We lease small filling machines to licensed makers of extract oil, who send them back when the lease ends. We need a benchtop three-axis machine that doses warm, thick oil into upright 510 cartridges.

1. Volume is 300 machines a year, at a works cost of no more than 3,000 euros each.
2. Cartridges stand in our trays, which are up to 190 x 190 mm and up to 10 kg when full. Their mouths are 40 to 90 mm above the surface under the tray, and each opening is 3 mm wide.
3. Doses run from 0.2 to 2 ml, within 1 percent. At 1 ml the machine fills 600 cartridges an hour.
4. The oil is up to 1 Pa·s at 60 °C, and normal dosing pressure is 5 bar. The machine holds 300 ml and keeps it at 60 °C from store to needle, in a room at 15 to 30 °C.
5. It takes our stock of Luer lock needles to ISO 80369-7. A blocked needle must not burst or break anything.
6. Everything that oil touches comes out for cleaning in 20 minutes with hand tools, and is fit for food contact.
7. It works inside a bench bay 650 mm wide, 800 deep and 800 high, moving parts included. Two people carry it, so it weighs 55 kg at most.
8. Mains is 100 to 120 V or 200 to 240 V through an IEC 60320 C14 inlet. Rated power is 350 W.
9. An emergency stop to ISO 13850 takes power from the drives and the heating. The needle must not drop into the tray when power goes.
10. Operators set doses and tray patterns at the machine, without a computer.

The designer's answer:

**What a 1 percent dose of thick oil asks**

Air pressure on a needle is the cheap way to dose. Its flow changes inversely with viscosity, though, so a 1 percent dose would need viscosity held to 1 percent. A piston displaces a fixed volume.

The 300 ml store could itself be the cylinder. At 50 mm bore, 0.2 ml is 0.10 mm of stroke and 1 percent of that is 1 µm. A separate 10 mm bore gives 0.0785 ml a millimetre, so 0.2 ml takes 2.5 mm and 1 percent is 0.025 mm. The 2 mm lead screw moves 0.010 mm per full motor step. The largest dose takes 25.5 mm of the 32 mm travel. The price is two ball valves and the time for refill strokes.

With 5 bar behind it, a needle of 1.2 mm bore and 30 mm length passes 0.85 ml/s of 1 Pa·s oil (Q = πd⁴p/128µL). One millilitre takes 1.2 s. Refilling takes 0.6 s, the head's strokes about 0.6 s and the step to the next cartridge 0.2 s. That is 2.6 s of the 6 s allowed, so one needle is enough.

**Where the oil waits**

A tank in the base would keep the head light. Its hose would run more than a metre, and at the refill rate of 1.57 ml/s a 6 mm bore loses 0.5 bar a metre. Suction has less than 1 bar to give. The tank therefore rides beside the pump, on under 70 mm of hose with a heating cord.

The tank slides dry into an aluminium sleeve with two 40 W heaters; a third warms the pump block. Oil and sleeve need about 45 kJ for a 40 K rise, or at least 9 minutes at 80 W. Phenolic pads slow the heat's way into the head. The lid's fitting is a vent, or takes air at up to 1 bar for the thickest oils. The outlet spring holds 1.5 N on an 11.3 mm² seat, or 1.3 bar, so that air cannot push oil out of an idle needle.

**Moving table under a fixed bridge**

A moving bridge would carry about 21 kg by estimate. A table with its tray is 12 kg, so the table moves. Its sweep, from 10 mm ahead of the base to 529 mm behind that front, stays within the machine's own depth.

A single column would open one side. An arm fixed at one end, however, bends 16 times as far as the same beam resting on two columns (FL³/3EI against FL³/48EI). Two columns carry the beam, 249 mm above the table.

The 6061 table is 8 mm thick. With all 100 N on the edge of its front tongue, 92 mm beyond the screws, it bends about 0.06 mm.

**Four drives**

*Table and carriage.* Ball screws would be stiffer, but these axes carry no weight along their travel and the cost aim is tight. Both use the same 15 mm belt, motor, pulley, clamp and 380 mm rails. At 2 m/s² the loaded table needs 24 N and the carriage with its head about 18 N. The motor gives 80 N lasting. A full step is 0.3 mm, and a 1.65 mm needle has 0.67 mm a side in a 3 mm opening. The head's weight acts at most 159 mm ahead of the carriage rails, which are 60 mm apart, so its 57 N loads each with about 150 N; blocks of this size take kilonewtons.

*Head.* A belt would need a counterweight or a larger brake. A 10 mm lead screw needs 0.10 N·m to lift 57 N, against a 0.7 N·m motor. The screw would run back when power goes, so the motor has a 0.4 N·m brake against the 0.09 N·m that the weight puts on it. Two blocks 47 mm apart share the head's moment.

*Plunger.* Five bar at the needle and 1.3 bar to open the outlet valve make 49 N on the bore, and the drive gives 400 N lasting. Its current is turned down so that it stalls at 800 N.

**A blocked needle**

At stall the pressure is 800 N / 78.5 mm² = 102 bar. A relief valve would be one more oily part to clean, so the wet end has to bear the pressure. The barrel's thinnest ring above its seal, at the thread relief, is 14.5 mm over a 10 mm bore and sees 29 MPa hoop stress. Type 316 yields at about 200 MPa. The needle's Luer joint is the weak part, for ISO 80369-7 tests it at only about 3 bar. The pump needs a motor or driver that stalls lower, at a pressure the buyer's needles are proven to bear; the limit is to be worked out from the 49 N and the seals' friction, and leaves less force for cold oil.

The plunger lies 11 mm in front of its screw, so a stall puts 8.8 N·m on the one rail block. That must be checked against the rail maker's table before the block is ordered.

**Getting the wet end out**

Barrel, valve body and plunger lie in an open cradle, and the plunger's neck hangs in an open fork. With needle and hose off, five shroud screws, two nozzle block screws and two valve body screws free them together. Once empty, the tank lifts out with its tap open, after the tap's foam sleeve, one thumb screw and a hose clip. Wetted metal is 304 or 316.

**Shapes for 300 a year**

Base sides, deck, beam, columns, saddles and Z housing are 6063 extrusions. The beam and columns need closed cells for cables over their whole length, which milling cannot reach. Milling is kept mostly to rail seats, windows and holes. The drives' brackets and the table are milled 6061. Panels are laser-cut and bent, which needs no tools of their own. Barrel, plunger and tank are turned, and the valve body is milled.

**Power, stop and cables**

The 24 V loads are 6 A for drives, 5.2 A for heating and 1 A for controls: 293 W from a 350 W supply. Each contact of the stop button drops one of two force-guided relays in series in the drives' supply, and another relay cuts the heaters. A touchscreen and a PLC hold the recipes.

For the bridge, motor and heater cables climb the left column and sensor cables the right. They meet in the beam, and those for carriage and head go on through a drag chain. A conduit arches on to the head.

**Building and servicing it**

The base is bolted up first, then the Y axis and table, and the electrical plate goes in from below. The beam is built with its X axis on the bench and set between the columns on dowels. Z drive, pump and reservoir follow as units. The deck planks, console and rear cover close it last. With the console off, the planks unscrew through holes in the floor and slide out forwards; with the right plank and the rear cover off, the power supply is unscrewed from above and slides out at the rear.

**Check against the brief**

1. Cost: not costed, so the 3,000 euros isn't shown; it needs quotes for 300 a year before release. Belts, shared axis parts, steppers without encoders and panels without tools serve it.
2. Trays: met. The fences leave 216 x 213 mm and the needle reaches all of it, from 8 to 108 mm above the table. A 190 mm tray overhangs the wide part by 10 mm and rests on the tongue there. Entry into a 3 mm opening is to be tested.
3. Dose: range met; accuracy to be tested. The fork's 0.05 mm play is 0.004 ml, or 2 percent of the smallest dose, so the controller has to be programmed to take it up after each refill, before it counts the dose. Rate: 2.6 s a cartridge by calculation, to be tested.
4. Oil: 315 ml to the brim, met. Holding 60 °C is to be tested. Bare, the tap and elbow would lose heat and be hot to touch, so a 6 mm sleeve of silicone foam wraps them. Only the tap's face behind the handle, the front of the neck above it, the elbow's side round the hose and its underside stay bare, and hot to touch: an open hazard, for which the sleeve must be extended or a shield added. The sleeve opens along a hook-and-loop seam and comes off before the tank is lifted out, which adds a little to the cleaning time.
5. Needles: fit met, by a male lock with the 6 percent taper of ISO 80369-7. The blocked-needle case is missed: by calculation the barrel bears the stall, but nothing shows that the Luer joint does; the whole wet end, with needles from the buyer's stock, needs a pressure test.
6. Cleaning: time to be tested. The hose comes out of its heating cord only when two cable ties are cut, so new ones go on each time. Food-contact papers for the O-rings are still to be obtained.
7. Bay: met without a guard. The machine is 520 mm wide at rest and sweeps about 575 mm with tank and chain at their ends. It is 650 mm deep, and about 700 mm high with the head up and the conduit arched. Mass is 46 kg, also met without a guard.
8. Mains: inlet met. The supply is set to 115 or 230 V before dispatch; the ends of both ranges and the input power are to be tested.
9. Stop: drives and heaters are both cut, and the brake holds the head once it has closed. How far the needle sinks before that must be worked out from the brake's closing time. Conformity is to be tested.
10. Recipes at the machine: the touchscreen and PLC are there for it; their software is still to be written and tested.

Two more weak spots remain. Without encoders, lost steps show only at the next homing, so the software must home the axes after every tray and hold back one in which steps were lost. There is no guard, and the head can press with about 440 N, its own weight included, so each site needs a risk assessment. A guard must enclose the moving parts, with a door whose switch cuts the drives through the stop relays; it has to fit the bay and the 9 kg left, and its price belongs in the costing.

I have yet to put the lower stall pressure, the guard and the cover for the hot parts of tap and elbow into the model that follows. All three hold up its release, because each keeps someone from being hurt.

design.py (build123d, millimetres) builds the pieces and their assembly, and ends with product, the parts list, where each made piece names the folder of its shop programs. Its other words: bodies: what moves as one, the first standing still; joins: how the copies of a body hold; joints: a tree, each at 0 in the pose drawn; stops: copies that meet at the end of a range; loops: pins that close a linkage; couples: gears, screws, belts and cables; springs: their two ends; cables: drawn only; order: each copy with the way it comes from, and how far; show: about six seconds of the product at work; carries: the load of its use; yearly: how many are made in a year; spec: the ratings, loads, sizes and flows of such a product; drives: what moves each axis; tools: tool points with their payload; unit: two parts of one bought reducer or screw. Part 1 of 5:

FILE: design.py
"""Benchtop three-axis gantry that doses warm, thick oil into 510 cartridges.

The table runs fore and aft (Y) and the carriage sideways (X) on toothed belts; the head (Z) and the
pump's plunger (P) run on ball screws. The pieces of each axis are drawn with x across its rail,
y along the travel and z up from the rail's seat.
"""

import math
from functools import cache
from typing import NamedTuple

from build123d import *


UP, DOWN, LEFT, RIGHT, FRONT, BACK = (0, 0, 1), (0, 0, -1), (-1, 0, 0), (1, 0, 0), (0, -1, 0), (0, 1, 0)
BOTH = (1, -1)
CUT = Mode.SUBTRACT

# Threads (ISO 261, ISO 228, ISO 7-1), clearance holes (ISO 273) and screw heads (across, high, key)
PITCH = {2.5: 0.45, 3: 0.5, 4: 0.7, 5: 0.8, 6: 1.0}
CLEARANCE = {2.5: 2.9, 3: 3.4, 4: 4.5, 5: 5.5, 6: 6.6}
COUNTERBORE = {3: 6.2, 4: 8, 5: 9.5, 6: 11}
CAP, BUTTON, SUNK, GRUB, HEX = "ISO4762", "ISO7380", "ISO10642", "ISO4026", "ISO4017"
HEADS = {CAP: {2.5: (4.5, 2.5, 2), 3: (5.5, 3, 2.5), 4: (7, 4, 3), 5: (8.5, 5, 4), 6: (10, 6, 5)},
         BUTTON: {3: (5.7, 1.65, 2), 4: (7.6, 2.2, 2.5)},
         SUNK: {3: (6.72, 1.86, 2), 4: (8.96, 2.48, 2.5), 5: (11.2, 3.1, 3)},
         GRUB: {3: (3, 0, 1.5), 4: (4, 0, 2)},
         HEX: {4: (7, 2.8, 7)}}
G_QUARTER, G_QUARTER_PITCH, G_EIGHTH, G_EIGHTH_PITCH = 13.16, 1.337, 9.73, 0.907
FINE_PITCH, GLAND_THREAD, CONDUIT_THREAD, GLAND_PITCH = 1.0, 12, 20, 1.5
DOWEL_D, DOWEL_FIT, BEARING_PRESS, SPACER_PLAY = 4, 0.02, 0.015, 0.1
DOWEL_L, DOWEL_IN, DOWEL_SLOT, LONG_DOWEL_L, COLUMN_DOWEL_DEPTH, BLOCK_DOWEL_DEPTH = 12, 7, 1.5, 16, 6, 8
SEAT_STOCK = 0.5  # what an extrusion carries on the seats of rails and blocks, to be milled off
LEAD_IN = 0.4
EDGE_BREAK, SKIN_BREAK, DIE_R = 0.3, 0.2, 0.5  # on the cut edges, the rims of thin sheet and the extruded corners that a hand meets
RELIEF_EDGE = 5  # the edges in a bend relief are shorter than this, and are drawn square
SMALL_R, LARGE_R = 3.5, 4.5  # inside corners left by cutters of 6 and 8
COVER_GROOVES, GROOVE_PITCH, GROOVE_R = 5, 5, 0.6

# Base
FOOT_D, FOOT_H, FOOT_STUD, FOOT_Y = 30, 20, 10, (45, 435)
BASE_HALF, BASE_L, BASE_H = 232, 480, 120
DECK_Z = FOOT_H + BASE_H
SIDE_W, SIDE_WALL = 30, 3
SLOT_Z, TOP_SLOT_X = (24, 105), 15
SLOT_MOUTH, SLOT_LIP, SLOT_W, SLOT_DEPTH, TOP_SLOT_DEPTH = 6.6, 2.5, 11, 8.5, 6.5
SIDE_CELLS = ((3, 33), (41, 81), (89, 110.5))
SIDE_PORT_X, SIDE_PORT_Z = 20, (37, 85)
LEDGE_W, LEDGE_T, LEDGE_X = 24, 6, 190
INNER_HALF = BASE_HALF - SIDE_W
STRIP_W, STRIP_PROUD, TOP_STRIP_L = 8.5, 0.8, 405
DECK_T, DECK_SKIN, RIB_W, SEAM = 12, 4, 10, 0.3
CENTRE_HALF, PLANK_RIB_X = 82, 170
FLUTE_X, FLUTE_W, FLUTE_DEPTH = (22, 62, 100), 16, 0.4
MEMBER_W, MEMBER_H, MEMBER_Y = 25, 18, (20, 210, 400)
MEMBER_Z = DECK_Z - DECK_T - MEMBER_H
FLOOR_T, FLOOR_SCREW_Y = 2, (15, 160, 320, 465)
VENT_L, VENT_W, VENT_PITCH, VENT_COUNT, VENT_Y, KEY_HOLE_D = 40, 4, 12, 21, 48, 10
CHASSIS_HALF, CHASSIS_Y, CHASSIS_T, STANDOFF_H, CLINCH_D = 176, (50, 394), 5, 10, 7.1
CHASSIS_Z = FOOT_H + STANDOFF_H + CHASSIS_T
CHASSIS_POSTS = [(s * 164, y) for s in BOTH for y in (57, 210, 387)]

# Console and rear cover: the outer skin as (y, z), from the top of the base round to its underside
SHELL_T, SHELL_R = 1.5, 1.5
CONSOLE_D, CONSOLE_TOP, CONSOLE_STRIP = 96, 30, 32
CONSOLE_SKIN = [(0, BASE_H), (-CONSOLE_TOP, BASE_H), (-CONSOLE_D, CONSOLE_STRIP), (-CONSOLE_D, 0), (0, 0)]
SLOPE_ANGLE = math.degrees(math.atan2(BASE_H - CONSOLE_STRIP, CONSOLE_D - CONSOLE_TOP))
REAR_D, REAR_TOP, REAR_WALL = 58, 17, 79
REAR_SKIN = [(0, BASE_H), (-REAR_TOP, BASE_H), (-REAR_D, REAR_WALL), (-REAR_D, 0), (0, 0)]
CLEAT_W, CLEAT_T, CLEAT_L, SHELL_SCREW_Z = 25, 10, 80, (31, 91)
SCREEN_XY, SCREEN_BEZEL, SCREEN_HOLE, SCREEN_GLASS = (-160, 55), (96, 81), (90, 73), (71, 53)
THERMOSTAT_XY, THERMOSTAT_BEZEL, THERMOSTAT_HOLE = (-55, 36.5), (79, 43), (75, 39)
RESET_XY, START_XY, STOP_XY, BUTTON_D = (18, 55), (79, 55), (153, 55), 22  # IEC 60947-5-1 holes of 22.3
HEAT_SWITCH_XY, HEAT_SWITCH_D = (0, 16), 16
ROCKER_XY, ROCKER_BEZEL, ROCKER_HOLE = (176, 17), (32, 25), (28, 22)  # KCD4 cut-out
PANEL_PLAY = 0.3
INLET_XY, INLET_BEZEL, INLET_HOLE = (-170, 42), (33, 37), (28, 32)  # IEC 60320 C14
FAN_XY, FAN_SIZE, FAN_T, FAN_HOLES = (110, 41), 60, 15, 50

# Columns and beam
COLUMN_W, COLUMN_D, COLUMN_L, COLUMN_Y = 28, 100, 509, 380
COLUMN_CELL_X, COLUMN_CELLS = (5, 20), ((4, 12), (30, 40), (52, 78))
COLUMN_GROOVE_Y, COLUMN_GROOVE = (16, 82), (4, 3)
COLUMN_BOLT_Y, COLUMN_DOWELS = (24, 90), ((24, 37), (90, 94))
RUN_OUT_L, RUN_OUT_W, RUN_OUT_DEPTH = 18, 4.5, 2
DUCT_Y, DUCT_LOW, DUCT_HIGH, DUCT_ROOM = (53, 77), (45, 77), (410, 455), 2  # cable windows
EDGING_T, EDGING_LIP = 1, 0.7  # the strip that lines a cable window
CAP_T = 1.5
BEAM_HALF, BEAM_WALL, BEAM_LIP, BEAM_FRONT = 50, 3, 3.5, 24
BEAM_BACK = BEAM_FRONT - COLUMN_D
BEAM_Z = FOOT_H + COLUMN_L - BEAM_HALF
BEAM_PORT, BEAM_BOLT_Y, BEAM_DOWEL_Y = 44, (25, 46, 94), 35.5
BEAM_BOSS, BEAM_BOSS_Z, BEAM_ROOF = 39, (3, -27, -65), 5
X_COVER_HALF, X_COVER_T, X_COVER_SCREW = 39, 4, (254, 22)
HATCH_HOLE, HATCH_SIZE, HATCH_SCREWS = 62, (80, 72), (70, 56)
RISER_X, RISER_Y, RISER = -60, 455, (40, 26)  # where the cables leave the beam

# Belt drives of X and Y: HTD 3M, 20 teeth, 846 x 15
BELT_PITCH, PULLEY_TEETH, BELT_W, BELT_T, BELT_CENTRES = 3, 20, 15, 1.3, 393
PULLEY_R, FLANGE_D, FLANGE_T, PULLEY_H, HUB_D, HUB_H = 9.2, 24, 1, 18, 18, 7
BELT_Z, TROUGH_HALF, TROUGH_DEPTH = 6, 16, 7
TRAVEL, RAIL_X, BELT_RAIL_L, BELT_SQUEEZE = 300, 30, 380, 0.2
SADDLE_L, SADDLE_T = 76, 7
JAW_L, JAW_W, JAW_Z, JAW_LAND, JAW_TOOTH, JAW_SCREW, JAW_ROOM = 30, 10, (-12, 12.5), 14, (1.2, 1.9), (-5.5, 5), 4
CLAMP_T, CLAMP_H, CLAMP_SCREWS, CLAMP_GAP = 3, 24, (21, 18.4), BELT_T - BELT_SQUEEZE
FORK_W, FORK_H, FORK_Y, FORK_GAP, FORK_THROAT, FORK_BACK, FORK_TAIL = 30, 28, (-32, 8), (3.5, 22.5), 14, 19, 8.5
FORK_SCREW, FORK_SLOT, TENSION_T, TENSION_H, TENSION_Z = (8, -25), 4, 8, 12, 8
AXLE_D, AXLE_LOCK_Z, IDLER_LIP, IDLER_SPACER = 5, (FORK_GAP[1] + FORK_H) / 2, 9.5, (6.8, 4.45)
BUFFER_D, BUFFER_H, BUFFER_STUD = 12, 10, 6
STOP_W, STOP_H, STOP_BUFFER_Z, X_STOP_L, Y_STOP_X, STOP_SCREW_Y = 12, 24, 18, 32, 44, (16, 26)
FLAG_T, FLAG_LEG, FLAG_BLADE, FLAG_DROP, FLAG_HOLES = 1, 13.5, 15, 8.5, (5.5, 10.5)
SENSOR_W, SENSOR_TOWER, SENSOR_L, SENSOR_BASE, SENSOR_HOLES, SENSOR_GAP, GROMMET_D = 13.6, (6, 15), 21, 3, (7, 11), 10, 6.6

# Y axis and table
Y_RANGE, TABLE_Y, Y_MOTOR_Y, Y_RAIL_Y = (-5, TRAVEL - 5), 117, 445, 70
Y_HOUSING_HALF, Y_WALL_T, Y_WALL_H = 55, 4, 10
Y_SHOULDER_W, Y_SHOULDER_H, Y_SHOULDER_END = 3, 2.5, 415  # the left rail lies against it
Y_COVER_HALF, Y_COVER_TOP, Y_COVER_T, Y_COVER_LIP, Y_COVER_PORT = 58, 28, 3, 12, (54, 24)
FRONT_CAP_T, REAR_CAP_T, FRONT_CAP_SCREW_Z = 3, 20, 7
Y_STOP_L = TABLE_Y + Y_RANGE[0] - SADDLE_L / 2 - BUFFER_H - FRONT_CAP_T
POST_X, POST_Z, WEB_Z, SADDLE_BEVEL = (62, 74), (7, 32), (11, 15), 6
TABLE_HALF, TABLE_T, TABLE_FRONT, TABLE_BACK, TONGUE_HALF, TONGUE_FRONT = 120, 8, -75, 117, 70, -122
TABLE_SCREW, TABLE_R = (68, 30), 2
FENCE_W, FENCE_H, SIDE_FENCE_L, REAR_FENCE_L, FRONT_FENCE_L, FRONT_FENCE_H = 12, 10, 178, 220, 108, 8
SIDE_FENCE_HOLES, REAR_FENCE_HOLES, FRONT_FENCE_HOLES = 140, 180, 88

# X axis
HEAD_X, X_MOTOR_Y = 6, 195
X_RANGE = (-TRAVEL / 2 - HEAD_X, TRAVEL / 2 - HEAD_X)
X_WEB, X_FLANGE_Z, X_FLANGE_TOP, X_FLANGE_BOTTOM, X_EAR = (40, 45.5), (25, 34), 63, -74, 52
X_SADDLE_VOIDS, MOUNT_SCREW, MOUNT_DOWEL_X = ((57.5, 23), (-62, 26)), (48, 20), (48, -55.5)
X_NOTCH_W, X_NOTCH_DEPTH = FORK_W + 2, 5

# Z axis
Z_RANGE, Z_FOOT = (-25, 75), 340
Z_HALF, Z_L, Z_BACK_T, Z_WALL_T, Z_WALL_H, Z_GROOVE_Z, Z_CAP_T = 40, 296, 6, 5, 37, 18, 8
Z_COVER_Z, Z_COVER_LIP, Z_COVER_SCREW_X, Z_CAP_PROUD, Z_CAP_CORNER = (58.5, 61.5), 56, 22, 1.5, 6
Z_BACK_PORT, Z_WALL_PORT = (30, -Z_BACK_T / 2), (Z_HALF - Z_WALL_T / 2, 27)
Z_SCREW_Z, Z_RAIL_Y, Z_RAIL_L, Z_BLOCK_Y = 36, 5, 200, (58, 105)
Z_SLIDER_Y, Z_STEM_HALF, YOKE_HALF, YOKE_Y, YOKE_Z, YOKE_NOSE = (35, 122), 14.5, 32, (43, 68), (20, 40, 53), 22
YOKE_SCREW_X, YOKE_SCREW_Y, Z_SHOULDER_Y = 27.5, (48, 63), 71
Z_BRACKET_Y, Z_BRACKET_FOOT, Z_BRACKET_Z, Z_BRACKET_WINDOW = (153, 210), (25.5, 34.5), (15, 21, 24, 35), (17, 51)
Z_BRACKET_RELIEF, Z_BRACKET_SCREW_Y, Z_SENSOR_X, Z_GLAND = 12, (18, 44), -28, (26, 245)
CHEEK_X, HEAD_PLATE_HALF, HEAD_PLATE_Y, HEAD_PLATE_Z = (41, 52), 60, (40, 171), (64, 72)
CHEEK_LUG = (12, 6, 2)  # it hangs the cheek on the yoke
HEAD_HOLE_X, HEAD_SCREW_Y, HEAD_DOWEL_Y, SPARE_HOLE_Y = 46, (114, 159), 136, (55, 70, 85)
RETAINER, RETAINER_T, RETAINER_SCREWS, ACCESS_D = (40, 24), 3, (31, 12), 6.2
RING_PROUD = 0.3  # the outer rings stand out of their seat by more than their width tolerance, so the retainer clamps them
COUPLING_D, COUPLING_L, COUPLING_GAP = 19, 25, 9
TAIL_COLLAR, TAIL_JOURNAL_L, TAIL_PRESS, TAIL_SEAT_DEPTH = (8, 2), 6, 0.005, 6.5  # the 686 bearing is pressed on a k5 journal and floats in an H7 seat

# Pump
PUMP_FOOT, PUMP_PLATE_HALF, PUMP_PLATE_T, PUMP_PLATE_Y = 256, 34, 10, (2, 305)
SHROUD_HALF, SHROUD_T, SHROUD_R, SHROUD_L, SHROUD_Z, SHROUD_CORNER = 35, 1, 2, 309, (-9, 51), 12
SHROUD_SCREW_Y = {1: (20, 83, 218), -1: (45, 295)}  # those on the left lie under and over the reservoir
SHROUD_NOTCH_Y, SHROUD_NOTCH, NOTCH_R, HOSE_WAY = (106, 270), (16, 17), 4, 12
P_RANGE, P_SCREW_Z, PUMP_Z = (-30, 2), 26, 37
P_RAIL_Y, P_RAIL_L, P_SLIDER_Y = 99, 95, 159
P_SLIDER_HALF, P_ARM_HALF, P_TOP_LUG, P_LOW_LUG, P_LUG_H = 15, 28, (18, 30), (-28, -18), (23, 30)
P_BRACKET_HALF, P_BRACKET_Y, P_BRACKET_H, P_BRACKET_WINDOW, P_SPINE = 20, (204, 257), 46, (15, 47), 6
P_SENSOR_X, STOP_PIN_X, STOP_PIN_D, STOP_PIN_L = -27, 22, 8, 28
PLUNGER_D, PLUNGER_PLAY, PLUNGER_NECK, PLUNGER_HEAD, PLUNGER_FLOAT, END_GAP = 10, 0.2, (6, 10.05), 4, 0.5, 0.3
SEAL_CORD, SEAL_GROOVE, SEAL_ROOT, SEAL_Z, FACE_GLAND = 1.5, 2, 7.6, (2.5, 10), (3.8, 1.2)
GUIDE_GROOVE, GUIDE_ROOT, GUIDE_Z, GUIDE_PLAY, GUIDE_GAP = 2.5, 6.9, (6.25, 18.25), 0.05, 1  # ISO 10766 grooves for guide strip 2.5 x 1.55
BARREL_D, BARREL_L, BARREL_FLATS = 18, 46, (16, 5)
BARREL_THREAD, BARREL_THREAD_L, BARREL_SPIGOT, BARREL_PILOT, BARREL_NOSE = 16, 8, 11.5, 14.9, 11.5
VALVE_Y, VALVE_X, VALVE_T, VALVE_H, VALVE_FLOOR, VALVE_SCREW_X, INLET_Y = 3, (-22, 18), 20, 36, 25, 11.5, 19
PLUNGER_L = P_SLIDER_Y + P_LOW_LUG[0] + P_RANGE[0] - VALVE_Y - VALVE_FLOOR - END_GAP
SEAT_D, SEAT_L, GALLERY_D, RISER_D, RISER_OFFSET, FEED_BORE = 3.8, 1, 2.5, 3, -3.6, 4.5
BALL_D, BALL_LIFT, SPRING_D, INLET_WIRE, INLET_FREE, OUTLET_WIRE, OUTLET_FREE = 5, 1.5, 4, 0.25, 6.5, 0.35, 7.8
CAGE_D, CAGE_L, CAGE_GUIDE, CAGE_POCKET, CAGE_FLOOR, CAGE_WAY = 8.9, 9.5, 5.2, 4.2, 8.5, (7.2, 3)
CAGE_END_PLAY = 0.3  # the cage's mouth stands off the seat, so the fitting comes home on its flange and squeezes its ring
BALL_SEATED = math.sqrt(BALL_D**2 - SEAT_D**2) / 2
CAGE_STOP = BALL_SEATED + BALL_LIFT + math.sqrt(BALL_D**2 - CAGE_POCKET**2) / 2
FITTING_D, FITTING_FLATS, FITTING_T, FITTING_SPIGOT, NOZZLE_T, NOZZLE_SPIGOT = 16, 14, 6, 7, 2.5, 6
PORT_THREAD, PORT_DEPTH = 10, 8
INLET_CORE, OUTLET_CORE = (length + CAGE_L for length in (FITTING_SPIGOT, NOZZLE_SPIGOT))
BARB_D, BARB_L, BARB_TIP, RIDGE_D, RIDGE_L, HOSE_D, HOSE_BORE = 6.5, 12, 5.9, 7.2, 4, 10, 6
LUER_TIP, LUER_L, LUER_TAPER, LUER_BORE, LUER_PROUD, LOCK_D, LOCK_PITCH = 3.95, 7.5, 0.06, 1.8, 2.1, 7.8, 2.5  # ISO 80369-7 Luer lock
NOZZLE_L, COLLAR_D = 12, 11
NEEDLE_D, NEEDLE_BORE, NEEDLE_L = 1.65, 1.2, 34  # 16 gauge; lengths run from the taper's tip
NEEDLE_HUB_D, NEEDLE_HUB_L, NEEDLE_RIM_L, NEEDLE_SOCKET = 6, 4, 3.9, 6
BLOCK_HALF, BLOCK_LEDGE, BLOCK_SCREW_Y, CRADLE_PLAY = 15, 1.5, (20, 84), 0.3
PAD_T, HEAT_BLOCK_L, HEATER_D, HEATER_L = 3, 92, 6, 30
BLOCK_HEATER, BLOCK_PROBE, BLOCK_CUT_OUT = (48, 16), (60, 19), (76, 19)
NOZZLE_BLOCK_T, NOZZLE_BLOCK_Z, WEEP_D = 8, (-20, 50), 4

# Reservoir
TANK_X, TANK_Y, TANK_Z = -101, 260, 336
TANK_D, TANK_WALL, TUBE_L, BOTTOM_H, FUNNEL_Z = 50, 1.5, 174, 22, (10, 18)
TANK_FLAT_Y, TANK_FLAT_W, TANK_FLAT_Z, TANK_SCREW_L, TANK_SCREW_HEAD = 23, 4, 5, 10, (12, 2.5)
LID_D, LID_H, LID_RECESS = 60, 17, 12
LID_THREAD_L, LID_RELIEF, GASKET_BORE, GASKET_T, GASKET_SQUEEZE = 12, (50.5, 2.5), 44, 2, 0.3  # M50 x 1
JACKET_HALF, JACKET_Y, JACKET_T, JACKET_R, JACKET_H, JACKET_HOLE = 34, (-32, 29), 1, 10, 157, 45
SLEEVE, SLEEVE_L, SLEEVE_R, SLEEVE_CORNER, SLEEVE_PLAY = (60, 58), 145, 6, (22, 21), 0.5  # the tank slides in dry
SLEEVE_PROBE, SLEEVE_CUT_OUT, SLEEVE_REAR_SCREW = (-23, 40), (21, 40), (26, 14)
TANK_BRACKET_Y, TANK_BRACKET_LAP = (45, 145), (-66, -37)
TAP_AF, TAP_Z, TAP_PIVOT, TAP_BORE = 18, (-37, -9), -18, 6
ELBOW_D, ELBOW_TURN, ELBOW_REACH, HOSE_BEND, HOSE_CLIP_W = 9, 15, 6, 30, 4
TAP_COVER, TAP_COVER_Z, TAP_COVER_WINDOW, TAP_COVER_SEAM, HOSE_ROOM = (20.4, 32.4), (-48, 16), (-21, 16), 0.5, 24  # heights from the tap's pivot
WRAP_CORD, WRAP_PITCH, WRAP_START, WRAP_TURNS, TIE_X, TIE_W = 3, 3.3, 7, 16, (20, 31), 2.5
FEED_Z = PUMP_FOOT + VALVE_Y + INLET_Y

# Drag chain: the heading of each link, from the fixed end to the carriage
CHAIN_PITCH, CHAIN_H, CHAIN_W, CHAIN_INSIDE, CHAIN_Y, CHAIN_START = 30, 23, 40, (30, 17), 457, 6.5
CHAIN_RISE, CHAIN_STEEP, CHAIN_END_L, CHAIN_END_SCREW = 92, 52, 42, (33, 9)
CHAIN_EASY = math.degrees(math.asin((CHAIN_RISE / CHAIN_PITCH - 1) / 2 - math.sin(math.radians(CHAIN_STEEP))))
CHAIN_HEADINGS = [0] * 5 + [CHAIN_EASY, CHAIN_STEEP, 90, 180 - CHAIN_STEEP, 180 - CHAIN_EASY] + [180] * 3
HOOD_T, HOOD_Y, HOOD_FLANGE_Y, HOOD_DROP, CONDUIT_D, CONDUIT_HOLE = 3, (-34, 116), (9, 69), 46, 15.8, (54, -28)  # conduit NW 12
KNEE_D, KNEE_OUT, KNEE_MOUTH, KNEE_RISE, GLAND_STUD = 22, 22, 14, 40, 8  # the conduit's elbow gland
TERMINAL_HOLES, TERMINAL_FOOT, TERMINAL_LEVELS = 52, 5, (14, 22)
CLIP_T, CLIP_W, CLIP_RISE, CLIP_SCREW_X = 1.5, 10, 15, -14

# Cabinet electrics on the chassis plate; their plugs, terminals and fuses lie under the two planks
SUPPLY_XY, SUPPLY_SIZE, SUPPLY_HOLES = (62, 300), (115, 215, 30), (50, 150)
CARRIER_W, CARRIER_T, CARRIER_SCREW_X, CARRIER_SCREW_Y = 144, 3, 65, (-33, -98)
DRIVER_X, DRIVER_Y, DRIVER_SIZE, DRIVER_HOLES = -114, (239, 281, 323, 365), (34, 118, 75), 112
PLC_XY, PLC_SIZE, DIN_L, DIN_HOLES = (-130, 130), (130, 90, 60), 150, 100
BOARD_XY, BOARD_SIZE, BOARD_T = (124, 130), (100, 130), 1.6
BOARD_HOLES = [(s * 45, y) for s in BOTH for y in (-60, 0, 60)]
RELAY_XY, RELAY_SIZE, RELAY_HOLES = ((44, 90), (44, 155)), (58, 45, 23), 47.6


class Guide(NamedTuple):
    """A miniature profile rail and its long block."""
    width: float
    height: float
    pitch: float
    top: float
    block: tuple
    holes: float
    skirt: float


class Stepper(NamedTuple):
    frame: float
    length: float
    holes: float
    pilot: float
    shaft: float
    shaft_l: float


class BallScrew(NamedTuple):
    """Lengths run from the shoulder that the fixed bearings stand on."""
    d: float
    lead: float
    thread_l: float
    bearing: tuple
    spacer: tuple
    lock_nut: tuple
    journal: float
    end: float
    nut: tuple
    flange: tuple
    nut_holes: list
    nut_screw: float


MGN15, MGN12, RAIL_SINK = Guide(15, 10, 40, 16, (32, 58.8), 25, 4), Guide(12, 8, 25, 13, (27, 45.4), 20, 3), 4.5
NEMA23, NEMA17, NEMA17_BRAKED = Stepper(57, 56, 47.14, 38.1, 8, 21), Stepper(42, 48, 31, 22, 5, 20), Stepper(42, 85, 31, 22, 5, 20)
BEARING_685, BEARING_686, BEARING_706, BEARING_708 = (5, 6.9, 11, 5), (6, 8.2, 13, 5), (6, 10, 17, 6), (8, 12.5, 22, 7)  # bore, between the rings, outside, width
Z_SCREW = BallScrew(12, 10, 151, BEARING_708, (11, 4), (13, 4), 6, 34, (24, 24), (40, 30, 10),
                    [(s * 16 * math.cos(math.radians(30)), t * 8) for s in BOTH for t in BOTH], 4)
P_SCREW = BallScrew(8, 2, 58, BEARING_706, (8, 4), (10, 3), 5, 30, (14, 12), (27, 18, 4), [(s * 10.5, 0) for s in BOTH], 3)

# Places of the axes and of the pieces that others are located from
ALONG = Rot(-90, 0, 0)  # lays a round piece's axis along the travel
ABOUT = Rot(0, 0, 180)
ACROSS = Rot(0, 0, 90)
OVER = Rot(180, 0, 0)
SIDE_AT = {s: Pos(s * BASE_HALF, 0, FOOT_H) for s in BOTH}
COLUMN_AT = {s: Pos(s * BASE_HALF, COLUMN_Y, FOOT_H) for s in BOTH}
COLUMN_CAP_AT = [Pos(s * (BASE_HALF + COLUMN_W / 2), COLUMN_Y, FOOT_H + COLUMN_L) for s in BOTH]
MEMBER_AT = [Pos(0, y, MEMBER_Z) for y in MEMBER_Y]
PLANK_AT = {s: Pos(s * CENTRE_HALF, 0, DECK_Z) for s in BOTH}
FLOOR_AT = CONSOLE_AT = Pos(0, 0, FOOT_H)
REAR_AT = Pos(0, BASE_L, FOOT_H) * ABOUT
CLEAT_AT = [end * Pos(s * (BASE_HALF - SHELL_T), 0, sum(SIDE_PORT_Z) / 2) * Rot(0, 90 - 90 * s, 0) for end in (CONSOLE_AT, REAR_AT) for s in BOTH]
SLOPE = Pos(0, -CONSOLE_D, CONSOLE_STRIP) * Rot(SLOPE_ANGLE, 0, 0)
STRIP = Pos(0, -CONSOLE_D, 0) * Rot(90, 0, 0)
REAR_FACE = Pos(0, -REAR_D, 0) * Rot(90, 0, 0)
SCREEN_AT, THERMOSTAT_AT, RESET_AT, START_AT, STOP_AT = (CONSOLE_AT * SLOPE * Pos(*xy) for xy in (SCREEN_XY, THERMOSTAT_XY, RESET_XY, START_XY, STOP_XY))
HEAT_SWITCH_AT, ROCKER_AT = (CONSOLE_AT * STRIP * Pos(*xy) for xy in (HEAT_SWITCH_XY, ROCKER_XY))
INLET_AT, FAN_AT = (REAR_AT * REAR_FACE * Pos(*xy) for xy in (INLET_XY, FAN_XY))
CHASSIS_AT = Pos(0, 0, CHASSIS_Z)
CARRIER_AT, PLC_AT = CHASSIS_AT * Pos(*SUPPLY_XY) * ACROSS, CHASSIS_AT * Pos(*PLC_XY) * ACROSS
SUPPLY_AT = CARRIER_AT * Pos(0, 0, CARRIER_T)
DRIVER_AT = [CHASSIS_AT * Pos(DRIVER_X, y) * ACROSS for y in DRIVER_Y]
RELAY_AT = [CHASSIS_AT * Pos(*xy) * ACROSS for xy in RELAY_XY]
BOARD_AT = CHASSIS_AT * Pos(*BOARD_XY, STANDOFF_H)

Y_AXIS = Pos(0, 0, DECK_Z)
X_AXIS = Plane((0, COLUMN_Y + BEAM_FRONT, BEAM_Z), x_dir=UP, z_dir=FRONT).location
Y_SADDLE_AT, X_SADDLE_AT = Y_AXIS * Pos(0, TABLE_Y), X_AXIS * Pos(0, -HEAD_X)
Y_MOTOR_AT, X_MOTOR_AT = Y_AXIS * Pos(0, Y_MOTOR_Y, -DECK_T), X_AXIS * Pos(0, X_MOTOR_Y, -DECK_T)
SADDLE_AT, MOTOR_AT = (Y_SADDLE_AT, X_SADDLE_AT), (Y_MOTOR_AT, X_MOTOR_AT)
PULLEY_AT = [at * Pos(0, 0, DECK_T + BELT_Z) for at in MOTOR_AT]
IDLER_AT = [at * Pos(0, -BELT_CENTRES) for at in PULLEY_AT]
IDLER_BEARING_AT = [at * side for at in IDLER_AT for side in (Pos(), OVER)]
FORK_AT = [at * Pos(0, 0, -BELT_Z - TROUGH_DEPTH) for at in IDLER_AT]
TENSION_AT = [at * Pos(0, FORK_SCREW[1], FORK_TAIL) for at in FORK_AT]
BELT_RAIL_AT = [axis * Pos(s * RAIL_X, y) for axis, y in ((Y_AXIS, Y_RAIL_Y), (X_AXIS, -BELT_RAIL_L / 2)) for s in BOTH]
BELT_BLOCK_AT = [at * Pos(s * RAIL_X, 0) for at in SADDLE_AT for s in BOTH]
JAW_AT = [at * Pos(PULLEY_R, 0, BELT_Z) for at in SADDLE_AT]
Y_STOP_AT = [Y_AXIS * Pos(s * Y_STOP_X, FRONT_CAP_T + Y_STOP_L) * ABOUT for s in BOTH]
X_STOP_AT = [X_AXIS * Pos(-RAIL_X, s * ((TRAVEL + SADDLE_L) / 2 + BUFFER_H)) * Rot(0, 0, 90 - 90 * s) for s in BOTH]
REAR_CAP_AT = Y_AXIS * Pos(0, BASE_L - REAR_CAP_T)
Y_COVER_AT = Y_AXIS * Pos(0, FRONT_CAP_T, Y_COVER_TOP)
TABLE_AT = Y_SADDLE_AT * Pos(0, 0, POST_Z[1])
SIDE_FENCE_AT = [TABLE_AT * Pos(s * (TABLE_HALF - FENCE_W / 2), TABLE_FRONT + SIDE_FENCE_L / 2, TABLE_T) * Rot(0, 0, 90) for s in BOTH]
REAR_FENCE_AT = TABLE_AT * Pos(0, TABLE_BACK - FENCE_W / 2, TABLE_T)
FRONT_FENCE_AT = TABLE_AT * Pos(0, TONGUE_FRONT + 2 + FENCE_W / 2, TABLE_T)
X_COVER_AT = X_AXIS * Pos(0, 0, BEAM_FRONT)
HATCH_AT = X_AXIS * Pos(0, X_MOTOR_Y, BEAM_BACK) * OVER

Z_SEAT_Y = COLUMN_Y + BEAM_FRONT - X_FLANGE_Z[1] - Z_BACK_T
Z_AXIS = Plane((HEAD_X, Z_SEAT_Y, Z_FOOT), x_dir=RIGHT, z_dir=FRONT).location
Z_TOP_AT = Z_AXIS * Pos(0, Z_L)
Z_COVER_AT = Z_AXIS * Pos(0, 0, Z_COVER_Z[0])
Z_RAIL_AT = Z_AXIS * Pos(0, Z_RAIL_Y)
Z_BLOCK_AT = [Z_AXIS * Pos(0, y) for y in Z_BLOCK_Y]
Z_SLIDER_AT = Z_AXIS * Pos(0, Z_SLIDER_Y[0], MGN12.top)
YOKE_AT = Z_AXIS * Pos(0, YOKE_Y[0], Z_SCREW_Z)
Z_NUT_AT = YOKE_AT * Rot(90, 0, 0)
CHEEK_AT = {s: Z_AXIS * Pos(s * YOKE_SCREW_X, YOKE_Y[0], YOKE_Z[1]) for s in BOTH}
Z_BRACKET_AT = Z_AXIS * Pos(0, Z_BRACKET_Y[0])
Z_SCREW_AT = Z_BRACKET_AT * Pos(0, -RING_PROUD, Z_SCREW_Z) * ALONG
Z_MOTOR_AT = Z_AXIS * Pos(0, Z_BRACKET_Y[1], Z_SCREW_Z) * ALONG
TAIL_BEARING_AT = Z_SCREW_AT * Pos(0, 0, -Z_SCREW.thread_l - TAIL_COLLAR[1] - BEARING_686[3])
HEAD_PLATE_AT = Z_AXIS * Pos(0, HEAD_PLATE_Y[0], HEAD_PLATE_Z[0])
GLAND_AT = Z_AXIS * Pos(*Z_GLAND, -Z_BACK_T) * OVER
HOOD_AT = Pos(HEAD_X, Z_SEAT_Y, Z_FOOT + Z_L + Z_CAP_T)
CONDUIT_AT = HOOD_AT * Pos(-Z_HALF, *CONDUIT_HOLE) * Rot(0, -90, 0) * Rot(0, 0, KNEE_RISE)

P_AXIS = Z_AXIS * Pos(0, PUMP_FOOT - Z_FOOT, HEAD_PLATE_Z[1] + PUMP_PLATE_T)
P_RAIL_AT = P_AXIS * Pos(0, P_RAIL_Y)
P_BLOCK_AT = P_AXIS * Pos(0, P_SLIDER_Y)
P_SLIDER_AT = P_BLOCK_AT * Pos(0, 0, MGN12.top)
P_NUT_AT = P_BLOCK_AT * Pos(0, P_TOP_LUG[1], P_SCREW_Z) * ALONG
P_BRACKET_AT = P_AXIS * Pos(0, P_BRACKET_Y[0])
P_SCREW_AT = P_BRACKET_AT * Pos(0, -RING_PROUD, P_SCREW_Z) * ALONG
P_MOTOR_AT = P_AXIS * Pos(0, P_BRACKET_Y[1], P_SCREW_Z) * ALONG
PLUNGER_AT = P_BLOCK_AT * Pos(0, P_LOW_LUG[0] - PLUNGER_L, PUMP_Z) * ALONG
VALVE_AT = P_AXIS * Pos(0, VALVE_Y, PUMP_Z) * ALONG
BARREL_AT = VALVE_AT * Pos(0, 0, VALVE_FLOOR + BARREL_SPIGOT)
NOZZLE_AT = VALVE_AT * OVER
INLET_SEAT_AT = VALVE_AT * Pos(VALVE_X[0], 0, INLET_Y) * Rot(0, -90, 0)
CAGE_AT = [INLET_SEAT_AT * OVER * Pos(0, 0, FITTING_SPIGOT), NOZZLE_AT * Pos(0, 0, -OUTLET_CORE)]
INLET_BALL_AT, OUTLET_BALL_AT = (at * Pos(0, 0, BALL_SEATED) for at in CAGE_AT)
NEEDLE_AT = NOZZLE_AT * Pos(0, 0, NOZZLE_L)
HEAT_BLOCK_AT = P_AXIS * Pos(0, 0, PAD_T)
HEATER_KEY_AT = Pos(0, BLOCK_HEATER[0])  # a key reaches the heater's set screw through plate and pad

TANK_AT = Pos(HEAD_X + TANK_X, TANK_Y, TANK_Z)
JACKET_FLOOR_AT, JACKET_TOP_AT = TANK_AT * Pos(0, 0, -JACKET_T), TANK_AT * Pos(0, 0, SLEEVE_L + STANDOFF_H)
LID_AT = TANK_AT * Pos(0, 0, BOTTOM_H + TUBE_L + GASKET_T - GASKET_SQUEEZE - LID_RECESS)
TANK_BRACKET_AT = Z_AXIS * Pos(TANK_X, TANK_BRACKET_Y[0], HEAD_PLATE_Z[0])
TANK_PAD_AT = Z_AXIS * Pos(TANK_X, TANK_BRACKET_Y[0], HEAD_PLATE_Z[1])
TAP_AT = TANK_AT * Pos(0, 0, TAP_PIVOT)
ELBOW_AT = TANK_AT * Pos(0, 0, FEED_Z - TANK_Z) * Rot(0, 0, -ELBOW_TURN)
HOSE_AT = ELBOW_AT * Rot(0, 90, 0)
HOSE_CORNER = (TANK_Y - VALVE_AT.position.Y) / math.sin(math.radians(ELBOW_TURN))
TERMINAL_AT = [HOOD_AT * Pos(0, 45) * OVER, TANK_BRACKET_AT * Pos(6, 72) * OVER]

FLAG_AT = [*(at * Pos(RAIL_X, -SADDLE_L / 2, MGN15.top + SADDLE_T / 2) * ABOUT for at in SADDLE_AT),
           Z_AXIS * Pos(Z_SENSOR_X, Z_SHOULDER_Y, MGN12.top + SADDLE_T / 2), P_SLIDER_AT * Pos(P_SENSOR_X, P_TOP_LUG[1], SADDLE_T / 2)]
SENSOR_AT = [*(at * Pos(RAIL_X, home - SADDLE_L / 2 - SENSOR_GAP) * ABOUT for at, home in zip(SADDLE_AT, (Y_RANGE[0], -X_RANGE[1]))),
             Z_AXIS * Pos(Z_SENSOR_X, Z_SHOULDER_Y + Z_RANGE[1] + SENSOR_GAP) * ABOUT, P_BLOCK_AT * Pos(P_SENSOR_X, P_TOP_LUG[1] + P_RANGE[1] + SENSOR_GAP)]
GROMMET_AT = [at * Pos(0, SENSOR_L + 4) for at in SENSOR_AT[:2]]
DUCT_AT = [COLUMN_AT[s] * Pos(0, sum(DUCT_Y) / 2, sum(DUCT_LOW) / 2) * Rot(0, 90 * s, 0) for s in BOTH]
RISER_AT = Pos(RISER_X, RISER_Y, BEAM_Z + BEAM_HALF - BEAM_ROOF)
NOTCH_AT = [P_AXIS * Pos(SHROUD_T - SHROUD_HALF, y) * Rot(0, -90, 0) for y in SHROUD_NOTCH_Y]
CLIP_AT = TANK_BRACKET_AT * Pos(11, 93) * OVER


def ball_sprung(wire):
    """How far past a valve ball's centre its spring begins."""
    return math.sqrt(BALL_D**2 - (SPRING_D - 2 * wire) ** 2) / 2


def spring_length(wire):
    return CAGE_FLOOR - BALL_SEATED - ball_sprung(wire)


def chain_places(headings):
    """The place of each link's first pin, and of the pin that the last link ends in."""
    pin, places = Vector(CHAIN_START, CHAIN_Y, BEAM_Z + BEAM_HALF + CHAIN_H / 2), []
    for heading in [*headings, 180]:
        places.append(Pos(pin) * Rot(0, -heading, 0))
        pin = (places[-1] * Pos(CHAIN_PITCH, 0)).position
    return places


*LINK_AT, CHAIN_END_AT = chain_places(CHAIN_HEADINGS)
SPARE_PLUG_AT = Pos(HEAD_X + 72, 422, 579) * Rot(25, 140, 0)


# Screws and dowels. Each set is placed once; the pieces take their holes from it.
class Screws(NamedTuple):
    """seats: where the heads bear. grip: from there to the tapped face. sink: the depth of the counterbore."""
    kind: str
    size: float
    length: float
    grip: float
    seats: list
    sink: float = 0


def facing(way, frames, points):
    """Places at the points of each frame, their z looking that way."""
    frames = [frames] if isinstance(frames, Location) else frames
    return [frame * Plane(point, z_dir=way).location for frame in frames for point in points]


def grid(across, along, z):
    return [(s * across / 2, t * along / 2, z) for s in BOTH for t in BOTH]


def rail_holes(guide, length):
    count = int((length - 10) // guide.pitch) + 1
    return [(0, (length - (count - 1) * guide.pitch) / 2 + k * guide.pitch, guide.height - RAIL_SINK) for k in range(count)]


def outward(points):
    """Places on both columns, looking away from the machine."""
    return [place for s in BOTH for place in facing((s, 0, 0), COLUMN_AT[s], [(s * x, y, z) for x, y, z in points])]


Z_CAP_PORTS = [(s * x, z) for s in BOTH for x, z in (Z_BACK_PORT, Z_WALL_PORT)]
DRIVE_AT = (Z_SCREW_AT, P_SCREW_AT)
# The screws of the drives and of all that moves, and the two bearing lock nuts, are set with medium thread locker
SCREWS = {
    "Frame screw": Screws(CAP, 5, 20, 12, facing(UP, MEMBER_AT, grid(2 * LEDGE_X, 12, 12)), 6),
    "Deck screw": Screws(CAP, 4, 25, MEMBER_H, facing(DOWN, MEMBER_AT, [(s * (CENTRE_HALF - RIB_W / 2), 0, 0) for s in BOTH])),
    "Plank screw": Screws(CAP, 4, 25, MEMBER_H, facing(DOWN, MEMBER_AT[::2], [(s * x, 0, 0) for s in BOTH for x in (CENTRE_HALF + RIB_W / 2, PLANK_RIB_X)])),
    "Floor screw": Screws(BUTTON, 4, 8, FLOOR_T, facing(DOWN, FLOOR_AT, [(s * LEDGE_X, y, 0) for s in BOTH for y in FLOOR_SCREW_Y])),
    "Cleat screw": Screws(CAP, 4, 20, CLEAT_T, facing(FRONT, CLEAT_AT, [(SHELL_T - SIDE_PORT_X, -CLEAT_T, s * (SIDE_PORT_Z[1] - SIDE_PORT_Z[0]) / 2) for s in BOTH])),
    "Shell screw": Screws(BUTTON, 4, 8, SHELL_T, facing(RIGHT, CLEAT_AT, [(SHELL_T, -CLEAT_T / 2, s * (SHELL_SCREW_Z[1] - SHELL_SCREW_Z[0]) / 2) for s in BOTH])),
    "Column bolt": Screws(CAP, 6, 30, 22, outward([(22, y, z) for y in COLUMN_BOLT_Y for z in SLOT_Z]), 6),
    "Beam bolt": Screws(CAP, 5, 35, 22, outward([(22, y, COLUMN_L - BEAM_HALF + s * BEAM_PORT) for y in BEAM_BOLT_Y for s in BOTH]), 6),
    "Column cap screw": Screws(BUTTON, 3, 8, CAP_T, facing(UP, COLUMN_CAP_AT, [(0, y, CAP_T) for y in (17, 84)])),
    "X cover screw": Screws(SUNK, 3, 10, X_COVER_T, facing(UP, X_COVER_AT, grid(2 * X_COVER_SCREW[1], 2 * X_COVER_SCREW[0], X_COVER_T))),
    "Hatch screw": Screws(BUTTON, 3, 6, CAP_T, facing(UP, HATCH_AT, grid(*HATCH_SCREWS, CAP_T))),
    "Rail screw": Screws(CAP, 3, 12, MGN15.height - RAIL_SINK, facing(UP, BELT_RAIL_AT, rail_holes(MGN15, BELT_RAIL_L))),
    "Saddle screw": Screws(CAP, 3, 6, 3, facing(UP, BELT_BLOCK_AT, grid(MGN15.holes, MGN15.holes, MGN15.top + 3)), 4),
    "Belt motor screw": Screws(CAP, 4, 12, 5, facing(DOWN, MOTOR_AT, grid(NEMA23.holes, NEMA23.holes, -5))),
    "Pulley set screw": Screws(GRUB, 4, 5, 0, facing(RIGHT, PULLEY_AT, [(8.5, 0, -(PULLEY_H + HUB_H) / 2)])),
    "Fork screw": Screws(CAP, 4, 25, FORK_TAIL + TENSION_H, facing(UP, TENSION_AT, [(s * FORK_SCREW[0], 0, TENSION_H) for s in BOTH])),
    "Tension bolt": Screws(HEX, 4, 16, TENSION_T + FORK_SLOT / 2, facing(FRONT, FORK_AT, [(0, FORK_SCREW[1] - TENSION_T / 2, FORK_TAIL + TENSION_Z)])),
    "Axle set screw": Screws(GRUB, 3, 5, 0, facing(BACK, FORK_AT, [(0, AXLE_D / 2 + 5, AXLE_LOCK_Z)])),
    "Belt clamp screw": Screws(SUNK, 3, 12, MGN15.top + SADDLE_T - BELT_Z - JAW_Z[1],
                               facing(UP, JAW_AT, [(JAW_SCREW[0], s * JAW_SCREW[1], MGN15.top + SADDLE_T - BELT_Z) for s in BOTH])),
    "Clamp plate screw": Screws(CAP, 3, 14, JAW_W + CLAMP_GAP, facing(LEFT, JAW_AT, [(-JAW_W, y, z) for y, z, _ in grid(*CLAMP_SCREWS, 0)])),
    "Stop screw": Screws(CAP, 3, 25, 20, facing(UP, Y_STOP_AT + X_STOP_AT, [(0, y, 20) for y in STOP_SCREW_Y]), 4),
    "Flag screw": Screws(CAP, 2.5, 6, FLAG_T, facing(BACK, FLAG_AT, [(x, FLAG_T, 0) for x in FLAG_HOLES])),
    "Sensor screw": Screws(BUTTON, 3, 8, SENSOR_BASE, facing(UP, SENSOR_AT, [(s * SENSOR_HOLES[0] / 2, SENSOR_HOLES[1], SENSOR_BASE) for s in BOTH])),
    "Front cap screw": Screws(BUTTON, 4, 10, FRONT_CAP_T, facing(FRONT, Y_AXIS, [(s * Y_STOP_X, 0, FRONT_CAP_SCREW_Z) for s in BOTH])),
    "Y cover screw": Screws(BUTTON, 3, 8, FRONT_CAP_T, facing(FRONT, Y_AXIS, [(s * Y_COVER_PORT[0], 0, Y_COVER_PORT[1]) for s in BOTH])
                            + facing(BACK, Y_AXIS, [(s * Y_COVER_PORT[0], BASE_L, Y_COVER_PORT[1]) for s in BOTH])),
    "Rear cap screw": Screws(CAP, 3, 25, 20, facing(UP, REAR_CAP_AT, [(s * 33, 8, 20) for s in BOTH]), 4),
    "Table screw": Screws(SUNK, 4, 16, TABLE_T, facing(UP, TABLE_AT, grid(2 * TABLE_SCREW[0], 2 * TABLE_SCREW[1], TABLE_T))),
    "Fence screw": Screws(SUNK, 4, 16, FENCE_H, facing(UP, SIDE_FENCE_AT, [(s * SIDE_FENCE_HOLES / 2, 0, FENCE_H) for s in BOTH])
                          + facing(UP, REAR_FENCE_AT, [(s * REAR_FENCE_HOLES / 2, 0, FENCE_H) for s in BOTH])),
    "Front fence screw": Screws(SUNK, 4, 16, FRONT_FENCE_H, facing(UP, FRONT_FENCE_AT, [(s * FRONT_FENCE_HOLES / 2, 0, FRONT_FENCE_H) for s in BOTH])),
    "Z housing screw": Screws(CAP, 5, 14, Z_BACK_T, facing(UP, X_SADDLE_AT, grid(2 * MOUNT_SCREW[0], 2 * MOUNT_SCREW[1], X_FLANGE_Z[1] + Z_BACK_T))),
    "Z rail screw": Screws(CAP, 3, 8, MGN12.height - RAIL_SINK, facing(UP, Z_RAIL_AT, rail_holes(MGN12, Z_RAIL_L))),
    "Z slider screw": Screws(CAP, 3, 6, 3, facing(UP, Z_BLOCK_AT, grid(MGN12.holes, MGN12.holes, MGN12.top + 3)), 4),
    "Yoke screw": Screws(CAP, 4, 35, 28.5, facing(UP, Z_AXIS, [(s * YOKE_SCREW_X, y, YOKE_Z[0] + 28.5) for s in BOTH for y in YOKE_SCREW_Y]), 4.5),
    "Z nut screw": Screws(BUTTON, 4, 16, Z_SCREW.flange[2], facing(UP, Z_NUT_AT, [(*xy, Z_SCREW.flange[2]) for xy in Z_SCREW.nut_holes])),
    "Z bracket screw": Screws(CAP, 4, 40, Z_BRACKET_Z[3], facing(UP, Z_BRACKET_AT, [(s * sum(Z_BRACKET_FOOT) / 2, y, Z_BRACKET_Z[3]) for s in BOTH for y in Z_BRACKET_SCREW_Y])),
    "Retainer screw": Screws(BUTTON, 3, 8, RETAINER_T + RING_PROUD, facing(DOWN, DRIVE_AT, grid(*RETAINER_SCREWS, -RETAINER_T))),
    "Motor screw": Screws(CAP, 3, 10, 6, facing(DOWN, (Z_MOTOR_AT, P_MOTOR_AT), grid(NEMA17.holes, NEMA17.holes, -6))),
    "Lower cap screw": Screws(CAP, 3, 10, 4, facing(FRONT, Z_AXIS, [(x, -4, z) for x, z in Z_CAP_PORTS]), 4),
    "Upper cap screw": Screws(CAP, 3, 10, 4, facing(BACK, Z_TOP_AT, [(x, 4, z) for x, z in Z_CAP_PORTS]), 4),
    "Z cover screw": Screws(SUNK, 3, 10, Z_COVER_Z[1] - Z_COVER_Z[0], facing(UP, Z_AXIS * Pos(0, Z_L / 2), grid(2 * Z_COVER_SCREW_X, Z_L + Z_CAP_T, Z_COVER_Z[1]))),
    "Head plate screw": Screws(CAP, 4, 12, 4, facing(UP, Z_AXIS, [(s * HEAD_HOLE_X, y, HEAD_PLATE_Z[0] + 4) for s in BOTH for y in HEAD_SCREW_Y]), 4),
    "Chain bracket screw": Screws(BUTTON, 4, 8, HOOD_T, facing(UP, HOOD_AT * Pos(0, -17), grid(48, 20, HOOD_T))),
    "Fixed anchor screw": Screws(BUTTON, 3, 8, 3, facing(UP, LINK_AT[0], [(-CHAIN_END_SCREW[0], s * CHAIN_END_SCREW[1], -CHAIN_INSIDE[1] / 2) for s in BOTH])),
    "Moving anchor screw": Screws(BUTTON, 3, 6, 3, facing(UP, CHAIN_END_AT, [(CHAIN_END_SCREW[0], s * CHAIN_END_SCREW[1], -CHAIN_INSIDE[1] / 2) for s in BOTH])),
    "Terminal screw": Screws(BUTTON, 3, 8, TERMINAL_FOOT, facing(UP, TERMINAL_AT, [(s * TERMINAL_HOLES / 2, 0, TERMINAL_FOOT) for s in BOTH])),

    "Conduit clip screw": Screws(BUTTON, 3, 6, CLIP_T, facing(UP, CLIP_AT, [(CLIP_SCREW_X, 0, CLIP_T)])),
    "Pump plate screw": Screws(CAP, 4, 16, PUMP_PLATE_T, facing(UP, P_AXIS, [(s * 27, y, 0) for s in BOTH for y in (132, 246)])),
    "Pump rail screw": Screws(CAP, 3, 8, MGN12.height - RAIL_SINK, facing(UP, P_RAIL_AT, rail_holes(MGN12, P_RAIL_L))),
    "Pump slider screw": Screws(CAP, 3, 6, 3, facing(UP, P_SLIDER_AT, grid(MGN12.holes, MGN12.holes, 3)), 4),
    "Pump nut screw": Screws(CAP, 3, 10, P_SCREW.flange[2], facing(UP, P_NUT_AT, [(*xy, P_SCREW.flange[2]) for xy in P_SCREW.nut_holes])),
    "Pump bracket screw": Screws(CAP, 4, 10, 4.5, facing(DOWN, P_BRACKET_AT, [(s * 7, y, -4.5) for s in BOTH for y in (22, 40)]), 5.5),
    "Heat block screw": Screws(CAP, 4, 16, 5.5 + PAD_T, facing(DOWN, P_AXIS, [(s * 9, y, -5.5) for s in BOTH for y in BLOCK_SCREW_Y]), 4.5),
    "Valve body screw": Screws(CAP, 3, 25, 16.5, facing(FRONT, VALVE_AT, [(s * VALVE_SCREW_X, VALVE_T / 2 - 16.5, VALVE_H - 7) for s in BOTH]), 3.5),
    "Nozzle block screw": Screws(CAP, 4, 12, 4, facing(FRONT, P_AXIS, [(s * 8, -4, 15) for s in BOTH]), 4),
    "Heater set screw": Screws(GRUB, 3, 4, 0, facing(DOWN, P_AXIS, [(0, BLOCK_HEATER[0], BLOCK_HEATER[1] - HEATER_D / 2 - 4)])
                               + facing(BACK, TANK_AT, [(s * SLEEVE_CORNER[0], SLEEVE_CORNER[1] + HEATER_D / 2 + 4, HEATER_L / 2) for s in BOTH])),
    "Shroud screw": Screws(BUTTON, 3, 6, SHROUD_T, [place for s in BOTH for place in facing((s, 0, 0), P_AXIS, [(s * SHROUD_HALF, y, -PUMP_PLATE_T / 2) for y in SHROUD_SCREW_Y[s]])]),
    "Tank bracket screw": Screws(CAP, 4, 10, 3.5, facing(UP, Z_AXIS, [(-HEAD_HOLE_X, y, HEAD_PLATE_Z[1] + 3.5) for y in SPARE_HOLE_Y]), 4.5),
    "Sleeve screw": Screws(CAP, 4, 20, 8 + PAD_T, facing(DOWN, TANK_BRACKET_AT * Pos(0, 30), grid(48, 40, 0))),
    "Jacket screw": Screws(BUTTON, 3, 6, JACKET_T, facing(DOWN, JACKET_FLOOR_AT, [(s * x, y, 0) for s in BOTH for x, y in (SLEEVE_REAR_SCREW, (SLEEVE_CORNER[0], -SLEEVE_CORNER[1]))])
                           + facing(UP, JACKET_TOP_AT, [(s * SLEEVE_CORNER[0], -SLEEVE_CORNER[1], JACKET_T) for s in BOTH])),
    "Chassis screw": Screws(BUTTON, 4, 10, CHASSIS_T, facing(UP, CHASSIS_AT, [(*xy, 0) for xy in CHASSIS_POSTS])),
    "Supply screw": Screws(BUTTON, 4, 6, CARRIER_T, facing(DOWN, CARRIER_AT, grid(*SUPPLY_HOLES, 0))),  # its maker allows 3 mm inside the case
    "Carrier screw": Screws(BUTTON, 4, 8, CARRIER_T, facing(UP, CARRIER_AT, [(s * CARRIER_SCREW_X, y, CARRIER_T) for s in BOTH for y in CARRIER_SCREW_Y])),
    "Driver screw": Screws(BUTTON, 4, 10, 4, facing(UP, DRIVER_AT, [(0, s * DRIVER_HOLES / 2, 4) for s in BOTH])),
    "Relay screw": Screws(BUTTON, 4, 10, 4, facing(UP, RELAY_AT, [(s * RELAY_HOLES / 2, 0, 4) for s in BOTH])),
    "DIN rail screw": Screws(BUTTON, 4, 6, 1, facing(UP, PLC_AT, [(s * DIN_HOLES / 2, 0, 1) for s in BOTH])),
    "Board screw": Screws(BUTTON, 3, 6, BOARD_T, facing(UP, BOARD_AT, [(*xy, BOARD_T) for xy in BOARD_HOLES])),
    "Fan screw": Screws(BUTTON, 4, 8, SHELL_T, facing(UP, FAN_AT, grid(FAN_HOLES, FAN_HOLES, 0))),
}
# Bought pieces that screw in by a stud of their own
FEET = Screws("stud", 6, FOOT_STUD, FLOOR_T, facing(DOWN, FLOOR_AT, [(s * LEDGE_X, y, 0) for s in BOTH for y in FOOT_Y]))
STANDOFFS = Screws("stud", 3, 6, 0, facing(UP, BOARD_AT, [(*xy, -STANDOFF_H) for xy in BOARD_HOLES])
                   + facing(UP, TANK_AT, [(s * SLEEVE_CORNER[0], -SLEEVE_CORNER[1], SLEEVE_L) for s in BOTH]))
BUFFERS = Screws("stud", 3, BUFFER_STUD, 0, facing(FRONT, Y_STOP_AT + X_STOP_AT, [(0, 0, STOP_BUFFER_Z)])
                 + facing(FRONT, REAR_CAP_AT, [(s * Y_STOP_X, 0, STOP_BUFFER_Z) for s in BOTH])
                 + facing(BACK, Z_AXIS, [(24, 0, MGN12.top + SADDLE_T / 2)]) + facing(FRONT, Z_BRACKET_AT, [(27, 0, 29.5)]))
PROBES, CUT_OUTS = (Screws("stud", 4, 5, 0, facing(LEFT, P_AXIS, [(-BLOCK_HALF, *block)]) + facing(BACK, TANK_AT, [(sleeve[0], SLEEVE[1] / 2, sleeve[1])]))
                    for block, sleeve in ((BLOCK_PROBE, SLEEVE_PROBE), (BLOCK_CUT_OUT, SLEEVE_CUT_OUT)))
HEATER_AT = facing(LEFT, P_AXIS, [(-BLOCK_HALF, *BLOCK_HEATER)]) + facing(DOWN, TANK_AT, [(s * SLEEVE_CORNER[0], SLEEVE_CORNER[1], 0) for s in BOTH])
# Earth studs: the inlet's own, then a pair each for the bonding leads of rear cover and console, whose coat is masked there
EARTH_D, EARTH_L, LUG_T = 4, 12, 0.8
EARTH_AT = [FLOOR_AT * Pos(*xy) for xy in ((140, 440), (100, 460), (100, 502), (84, 8), (84, -26))]
EARTH_LUG_AT = [at * Pos(0, 0, t) for at, t in zip(EARTH_AT, (FLOOR_T, FLOOR_T, SHELL_T, FLOOR_T, SHELL_T))]
# Dowels stand on the face of the piece that they are pressed into
TABLE_DOWELS = facing(UP, TABLE_AT, [(s * TABLE_SCREW[0], 0, 0) for s in BOTH])
HEAD_DOWELS = facing(UP, Z_AXIS, [(s * HEAD_HOLE_X, HEAD_DOWEL_Y, HEAD_PLATE_Z[0]) for s in BOTH])
COLUMN_PINS = outward([(0, y, z) for y, z in COLUMN_DOWELS])
BEAM_DOWELS = outward([(0, BEAM_DOWEL_Y, COLUMN_L - BEAM_HALF + s * BEAM_PORT) for s in BOTH])
MOUNT_DOWELS = facing(UP, X_SADDLE_AT, [(x, 0, X_FLANGE_Z[1]) for x in MOUNT_DOWEL_X])
PUMP_DOWELS = facing(UP, P_AXIS, [(-27, y, -PUMP_PLATE_T) for y in (145, 233)])
BRACKET_DOWELS = facing(UP, P_BRACKET_AT, [(15, 21, 0), (-15, 41, 0)])
RAIL_DOWELS = facing(UP, P_RAIL_AT, [(-(MGN12.width + DOWEL_D) / 2, y, 0) for y in (3.5, P_RAIL_L - 3.5)])  # the pump's rail is pushed against them
BLOCK_DOWELS = facing(UP, P_AXIS, [(0, y, 0) for y in BLOCK_SCREW_Y])
STOP_PINS = facing(UP, P_BLOCK_AT, [(STOP_PIN_X, P_TOP_LUG[0] + P_RANGE[0] - STOP_PIN_D / 2, 0), (STOP_PIN_X, P_TOP_LUG[1] + P_RANGE[1] + STOP_PIN_D / 2, 0)])


# Features that many pieces share; each works on the part or sketch that is being built
def about(half, middle=0):
    return middle - half, middle + half


def span(ends):
    return abs(ends[1] - ends[0])


def patch(x, y, mode=Mode.ADD, radius=0):
    """A rectangle from x[0] to x[1] and y[0] to y[1]."""
    with Locations((sum(x) / 2, sum(y) / 2)):
        RectangleRounded(span(x), span(y), radius, mode=mode) if radius else Rectangle(span(x), span(y), mode=mode)


def patches(x, y, mode=Mode.ADD, radius=0):
    """A rectangle and its mirror image across x = 0."""
    for s in BOTH:
        patch((s * x[0], s * x[1]), y, mode, radius)


def outline(points, mode=Mode.ADD):
    area = sum(a[0] * b[1] - a[1] * b[0] for a, b in zip(points, [*points[1:], points[0]]))
    Polygon(*(points if area > 0 else points[::-1]), align=None, mode=mode)


def symmetric(half):
    return [*half, *((-x, y) for x, y in reversed(half))]


def corners(sketch, points):
    return [v for v in sketch.vertices() if any(math.dist((v.X, v.Y), p) < 0.01 for p in points)]


def slab(x, y, z, mode=Mode.ADD):
    with Locations((sum(x) / 2, sum(y) / 2, sum(z) / 2)):
        Box(span(x), span(y), span(z), mode=mode)


def rod(d, z, mode=Mode.ADD, at=(Pos(),)):
    """A cylinder from z[0] to z[1] along the z of each place."""
    with Locations(*(place * Pos(0, 0, sum(z) / 2) for place in at)):
        Cylinder(d / 2, span(z), mode=mode)


def hexagon(flats, z):
    with BuildSketch(Plane.XY.offset(z[0])) as sketch:
        RegularPolygon(flats / 2, 6, major_radius=False)
    extrude(sketch.sketch, amount=span(z))


def turned(profile, mode=Mode.ADD):
    """Revolves a closed profile of (diameter, z) about z."""
    with BuildSketch(Plane.XZ) as sketch:
        outline([(d / 2, z) for d, z in profile])
    revolve(sketch.sketch, Axis.Z, mode=mode)


def lead_in(d, at, size=LEAD_IN):
    with Locations(*(place * Pos(0, 0, -size / 2) for place in at)):
        Cone(d / 2, d / 2 + size, size, mode=CUT)
